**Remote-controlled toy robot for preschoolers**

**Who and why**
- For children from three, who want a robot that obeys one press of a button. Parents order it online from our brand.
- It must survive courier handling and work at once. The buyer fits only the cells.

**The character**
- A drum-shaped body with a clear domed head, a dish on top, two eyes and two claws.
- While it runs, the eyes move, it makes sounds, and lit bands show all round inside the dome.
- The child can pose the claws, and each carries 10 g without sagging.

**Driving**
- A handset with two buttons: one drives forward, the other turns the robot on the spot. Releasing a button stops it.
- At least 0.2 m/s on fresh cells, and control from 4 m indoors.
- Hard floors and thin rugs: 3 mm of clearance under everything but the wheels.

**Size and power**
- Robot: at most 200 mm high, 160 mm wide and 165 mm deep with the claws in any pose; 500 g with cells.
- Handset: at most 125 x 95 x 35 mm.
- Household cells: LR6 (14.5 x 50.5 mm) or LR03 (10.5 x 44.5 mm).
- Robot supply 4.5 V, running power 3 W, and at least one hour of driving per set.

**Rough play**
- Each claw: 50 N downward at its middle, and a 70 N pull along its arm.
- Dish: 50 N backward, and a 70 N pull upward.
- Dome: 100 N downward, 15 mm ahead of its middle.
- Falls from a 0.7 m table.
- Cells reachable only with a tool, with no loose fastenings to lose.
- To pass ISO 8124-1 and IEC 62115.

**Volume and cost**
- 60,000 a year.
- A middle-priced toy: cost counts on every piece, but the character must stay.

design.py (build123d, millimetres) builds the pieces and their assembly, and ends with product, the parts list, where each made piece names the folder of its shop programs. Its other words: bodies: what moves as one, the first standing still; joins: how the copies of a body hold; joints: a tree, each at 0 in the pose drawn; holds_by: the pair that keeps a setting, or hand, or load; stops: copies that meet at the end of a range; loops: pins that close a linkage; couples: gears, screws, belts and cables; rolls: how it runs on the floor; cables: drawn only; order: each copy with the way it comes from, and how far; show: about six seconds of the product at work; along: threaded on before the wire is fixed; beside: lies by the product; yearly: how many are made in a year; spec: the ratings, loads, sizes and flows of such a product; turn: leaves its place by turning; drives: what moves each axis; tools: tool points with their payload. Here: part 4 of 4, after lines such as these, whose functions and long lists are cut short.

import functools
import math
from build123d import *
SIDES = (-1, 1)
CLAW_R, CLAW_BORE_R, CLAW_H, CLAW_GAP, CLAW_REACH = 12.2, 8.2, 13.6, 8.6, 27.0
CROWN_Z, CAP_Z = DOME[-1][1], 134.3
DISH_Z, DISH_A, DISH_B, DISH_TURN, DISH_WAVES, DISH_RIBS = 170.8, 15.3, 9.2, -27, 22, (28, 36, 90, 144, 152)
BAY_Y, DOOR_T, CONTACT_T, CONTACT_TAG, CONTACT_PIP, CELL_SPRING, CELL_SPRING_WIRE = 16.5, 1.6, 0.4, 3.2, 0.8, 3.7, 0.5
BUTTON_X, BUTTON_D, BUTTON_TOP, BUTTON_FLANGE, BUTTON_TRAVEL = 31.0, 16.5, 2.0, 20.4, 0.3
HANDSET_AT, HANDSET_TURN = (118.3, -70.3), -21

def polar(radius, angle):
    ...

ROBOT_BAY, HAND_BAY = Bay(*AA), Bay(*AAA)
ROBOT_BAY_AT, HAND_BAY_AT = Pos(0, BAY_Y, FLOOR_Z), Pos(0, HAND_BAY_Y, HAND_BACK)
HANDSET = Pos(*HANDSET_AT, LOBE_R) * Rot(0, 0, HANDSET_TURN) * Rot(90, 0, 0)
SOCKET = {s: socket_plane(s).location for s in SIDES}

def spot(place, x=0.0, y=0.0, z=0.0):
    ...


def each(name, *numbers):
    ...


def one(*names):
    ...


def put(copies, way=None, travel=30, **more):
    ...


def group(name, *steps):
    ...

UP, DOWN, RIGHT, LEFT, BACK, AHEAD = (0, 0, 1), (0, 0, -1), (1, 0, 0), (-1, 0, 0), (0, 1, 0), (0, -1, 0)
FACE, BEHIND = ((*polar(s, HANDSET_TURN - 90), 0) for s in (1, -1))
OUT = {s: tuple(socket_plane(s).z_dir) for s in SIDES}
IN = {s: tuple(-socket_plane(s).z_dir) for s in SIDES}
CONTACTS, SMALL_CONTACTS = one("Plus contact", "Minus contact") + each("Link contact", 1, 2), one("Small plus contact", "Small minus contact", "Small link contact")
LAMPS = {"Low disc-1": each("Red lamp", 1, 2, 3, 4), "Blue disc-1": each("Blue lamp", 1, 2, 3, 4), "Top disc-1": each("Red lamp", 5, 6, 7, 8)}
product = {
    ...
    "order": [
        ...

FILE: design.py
        group("cover", put("Rotor cover-1"), put("Infrared sensor-1", UP, 10)),
        put("@cover", UP), put(each("Cover screw", 1, 2), UP),
        put("Mask-1", UP, 40), put(each("Mask screw", 1, 2), UP),
        # The rotor is built and tried on the bench. Ring and shaft are soldered to the bare board, the lamps' leads to its open underside, and the gear goes on last.
        group("rotor", put("Rotor board-1"), put("Slip ring-1", DOWN, 5), put("Rotor shaft-1", DOWN, 50),
              group("lights", put("Light post-1"), *(step for disc, lamps in LAMPS.items()
                                                     for step in (group(disc[:-2], put(disc), put(lamps, DOWN, 12)), put("@" + disc[:-2], UP, 45)))),
              put("@lights", UP, 55), put("Rotor gear-1", DOWN, 35)),
        put("@rotor", UP, 45), put("Brush-1", RIGHT, 35), put("Brush screw-1", UP, 45),
        group("dome", put("Dome-1"), group("antenna", put("Stalk-1"), put("Dish-1", (*polar(1, DISH_TURN - 90), 0), 10)), put("@antenna", UP, 15),
              put("Crown sleeve-1", DOWN, 85), put("Stalk screw-1", DOWN, 90), put("Rotor bush-2", DOWN, 70)),
        put("@dome", UP, 80),
        # The shells close round the flanges of deck and dome, and the chassis's outline clocks them in the pods.
        group("face", put("Front shell-1"),
              *(step for k, s in zip((1, 2), SIDES) for step in (put(f"Claw ball-{k}", BACK, 60), put(f"Claw-{k}", OUT[s]), put(f"Claw screw-{k}", IN[s]))),
              put(each("Friction ring", 1, 2), BACK, 50), put(each("Ball cup", 1, 2), BACK, 50), put(each("Cup screw", 1, 2, 3, 4), BACK, 50),
              put("Speaker-1", BACK, 70), put("Speaker clamp-1", BACK, 70), put(each("Speaker screw", 1, 2), BACK, 70)),
        put("@face", AHEAD, 70),
        put(each("Pod panel", 1, 2), BACK, 45),
        put("Rear shell-1", BACK, 85), put(each("Shell screw", 1, 2, 3, 4), BACK, 80),
        # Each captive washer is pushed onto its screw behind the door, and comes and goes with the door
        put(each("AA cell", 1, 2, 3), DOWN), put(each("Captive washer", 1, 2), DOWN, 10),
        put("Battery door-1", path=[[0, 3, -0.8], [0, 0, -30]], turn={"at": spot(ROBOT_BAY_AT, 0, -ROBOT_BAY.half_y - 0.3, DOOR_T), "axis": RIGHT, "angle": -15}),
        put(each("Door screw", 1, 2), DOWN),
        group("handset",
              put("Handset front-1"), put([*each("Grip pad", 1, 2), "Dark panel-1"], FACE), put(one("Forward button", "Spin button"), BEHIND),
              group("sender", put("Sender board-1"), put(one("Key", "Key plunger"), FACE), put(["Key-2", "Key plunger-2"], FACE), put("Indicator-1", FACE)),
              put("@sender", BEHIND), put(each("Sender screw", 1, 2), BEHIND), put("Hood lamp-1", BEHIND),
              group("back", put("Handset back-1"), put(SMALL_CONTACTS, BEHIND)),
              put("@back", BEHIND), put(each("Handset screw", 1, 2, 3, 4), BEHIND), put(each("AAA cell", 1, 2), BEHIND), put("Captive washer-3", BEHIND, 10),
              put("Handset door-1", path=[list(Vector(UP) * 3 + Vector(BEHIND) * 0.8), list(Vector(BEHIND) * 30)],
                  turn={"at": spot(HANDSET * HAND_BAY_AT, 0, -HAND_BAY.half_y - 0.3, DOOR_T), "axis": (*polar(1, HANDSET_TURN), 0), "angle": -15}),
              put("Door screw-3", BEHIND)),
        put("@handset", RIGHT, 40),
    ],
    "beside": one("Handset front", "Handset back"),
    "show": [
        {"move": {"right claw.turn": 90, "left claw.turn": -90, "right claw.tilt": 20, "left claw.tilt": 20, "right claw.lean": 25, "left claw.lean": -20}, "seconds": 1},
        {"move": {"forward button": BUTTON_TRAVEL}, "light": True, "seconds": 0.3},
        {"move": {"reversing wheel": 900, "rotor": 2160}, "seconds": 3, "steady": True},
        {"move": {"forward button": 0}, "seconds": 0.3},
        {"move": {f"{side} claw.{way}": 0 for side in ("right", "left") for way in ("turn", "tilt", "lean")}, "seconds": 1},
    ],
    # The volts are the robot's; the handset has its own 3 V
    "spec": {"grams": 440, "volts": 4.5, "watts": 3,
             "loads": [{"on": "Claw-1", "newtons": 50, "way": DOWN, "at": spot(SOCKET[-1], z=CLAW_REACH)},
                       {"on": "Claw-2", "newtons": 70, "way": OUT[1], "at": spot(SOCKET[1], z=CLAW_REACH - CLAW_R)},
                       {"on": "Stalk-1", "newtons": 50, "way": BACK, "at": [0, 0, DISH_Z]},
                       {"on": "Stalk-1", "newtons": 70, "way": UP, "at": [0, 0, DISH_Z]},
                       {"on": "Dome-1", "newtons": 100, "way": DOWN, "at": [0, -15, CROWN_Z - 2.5]}]},
}
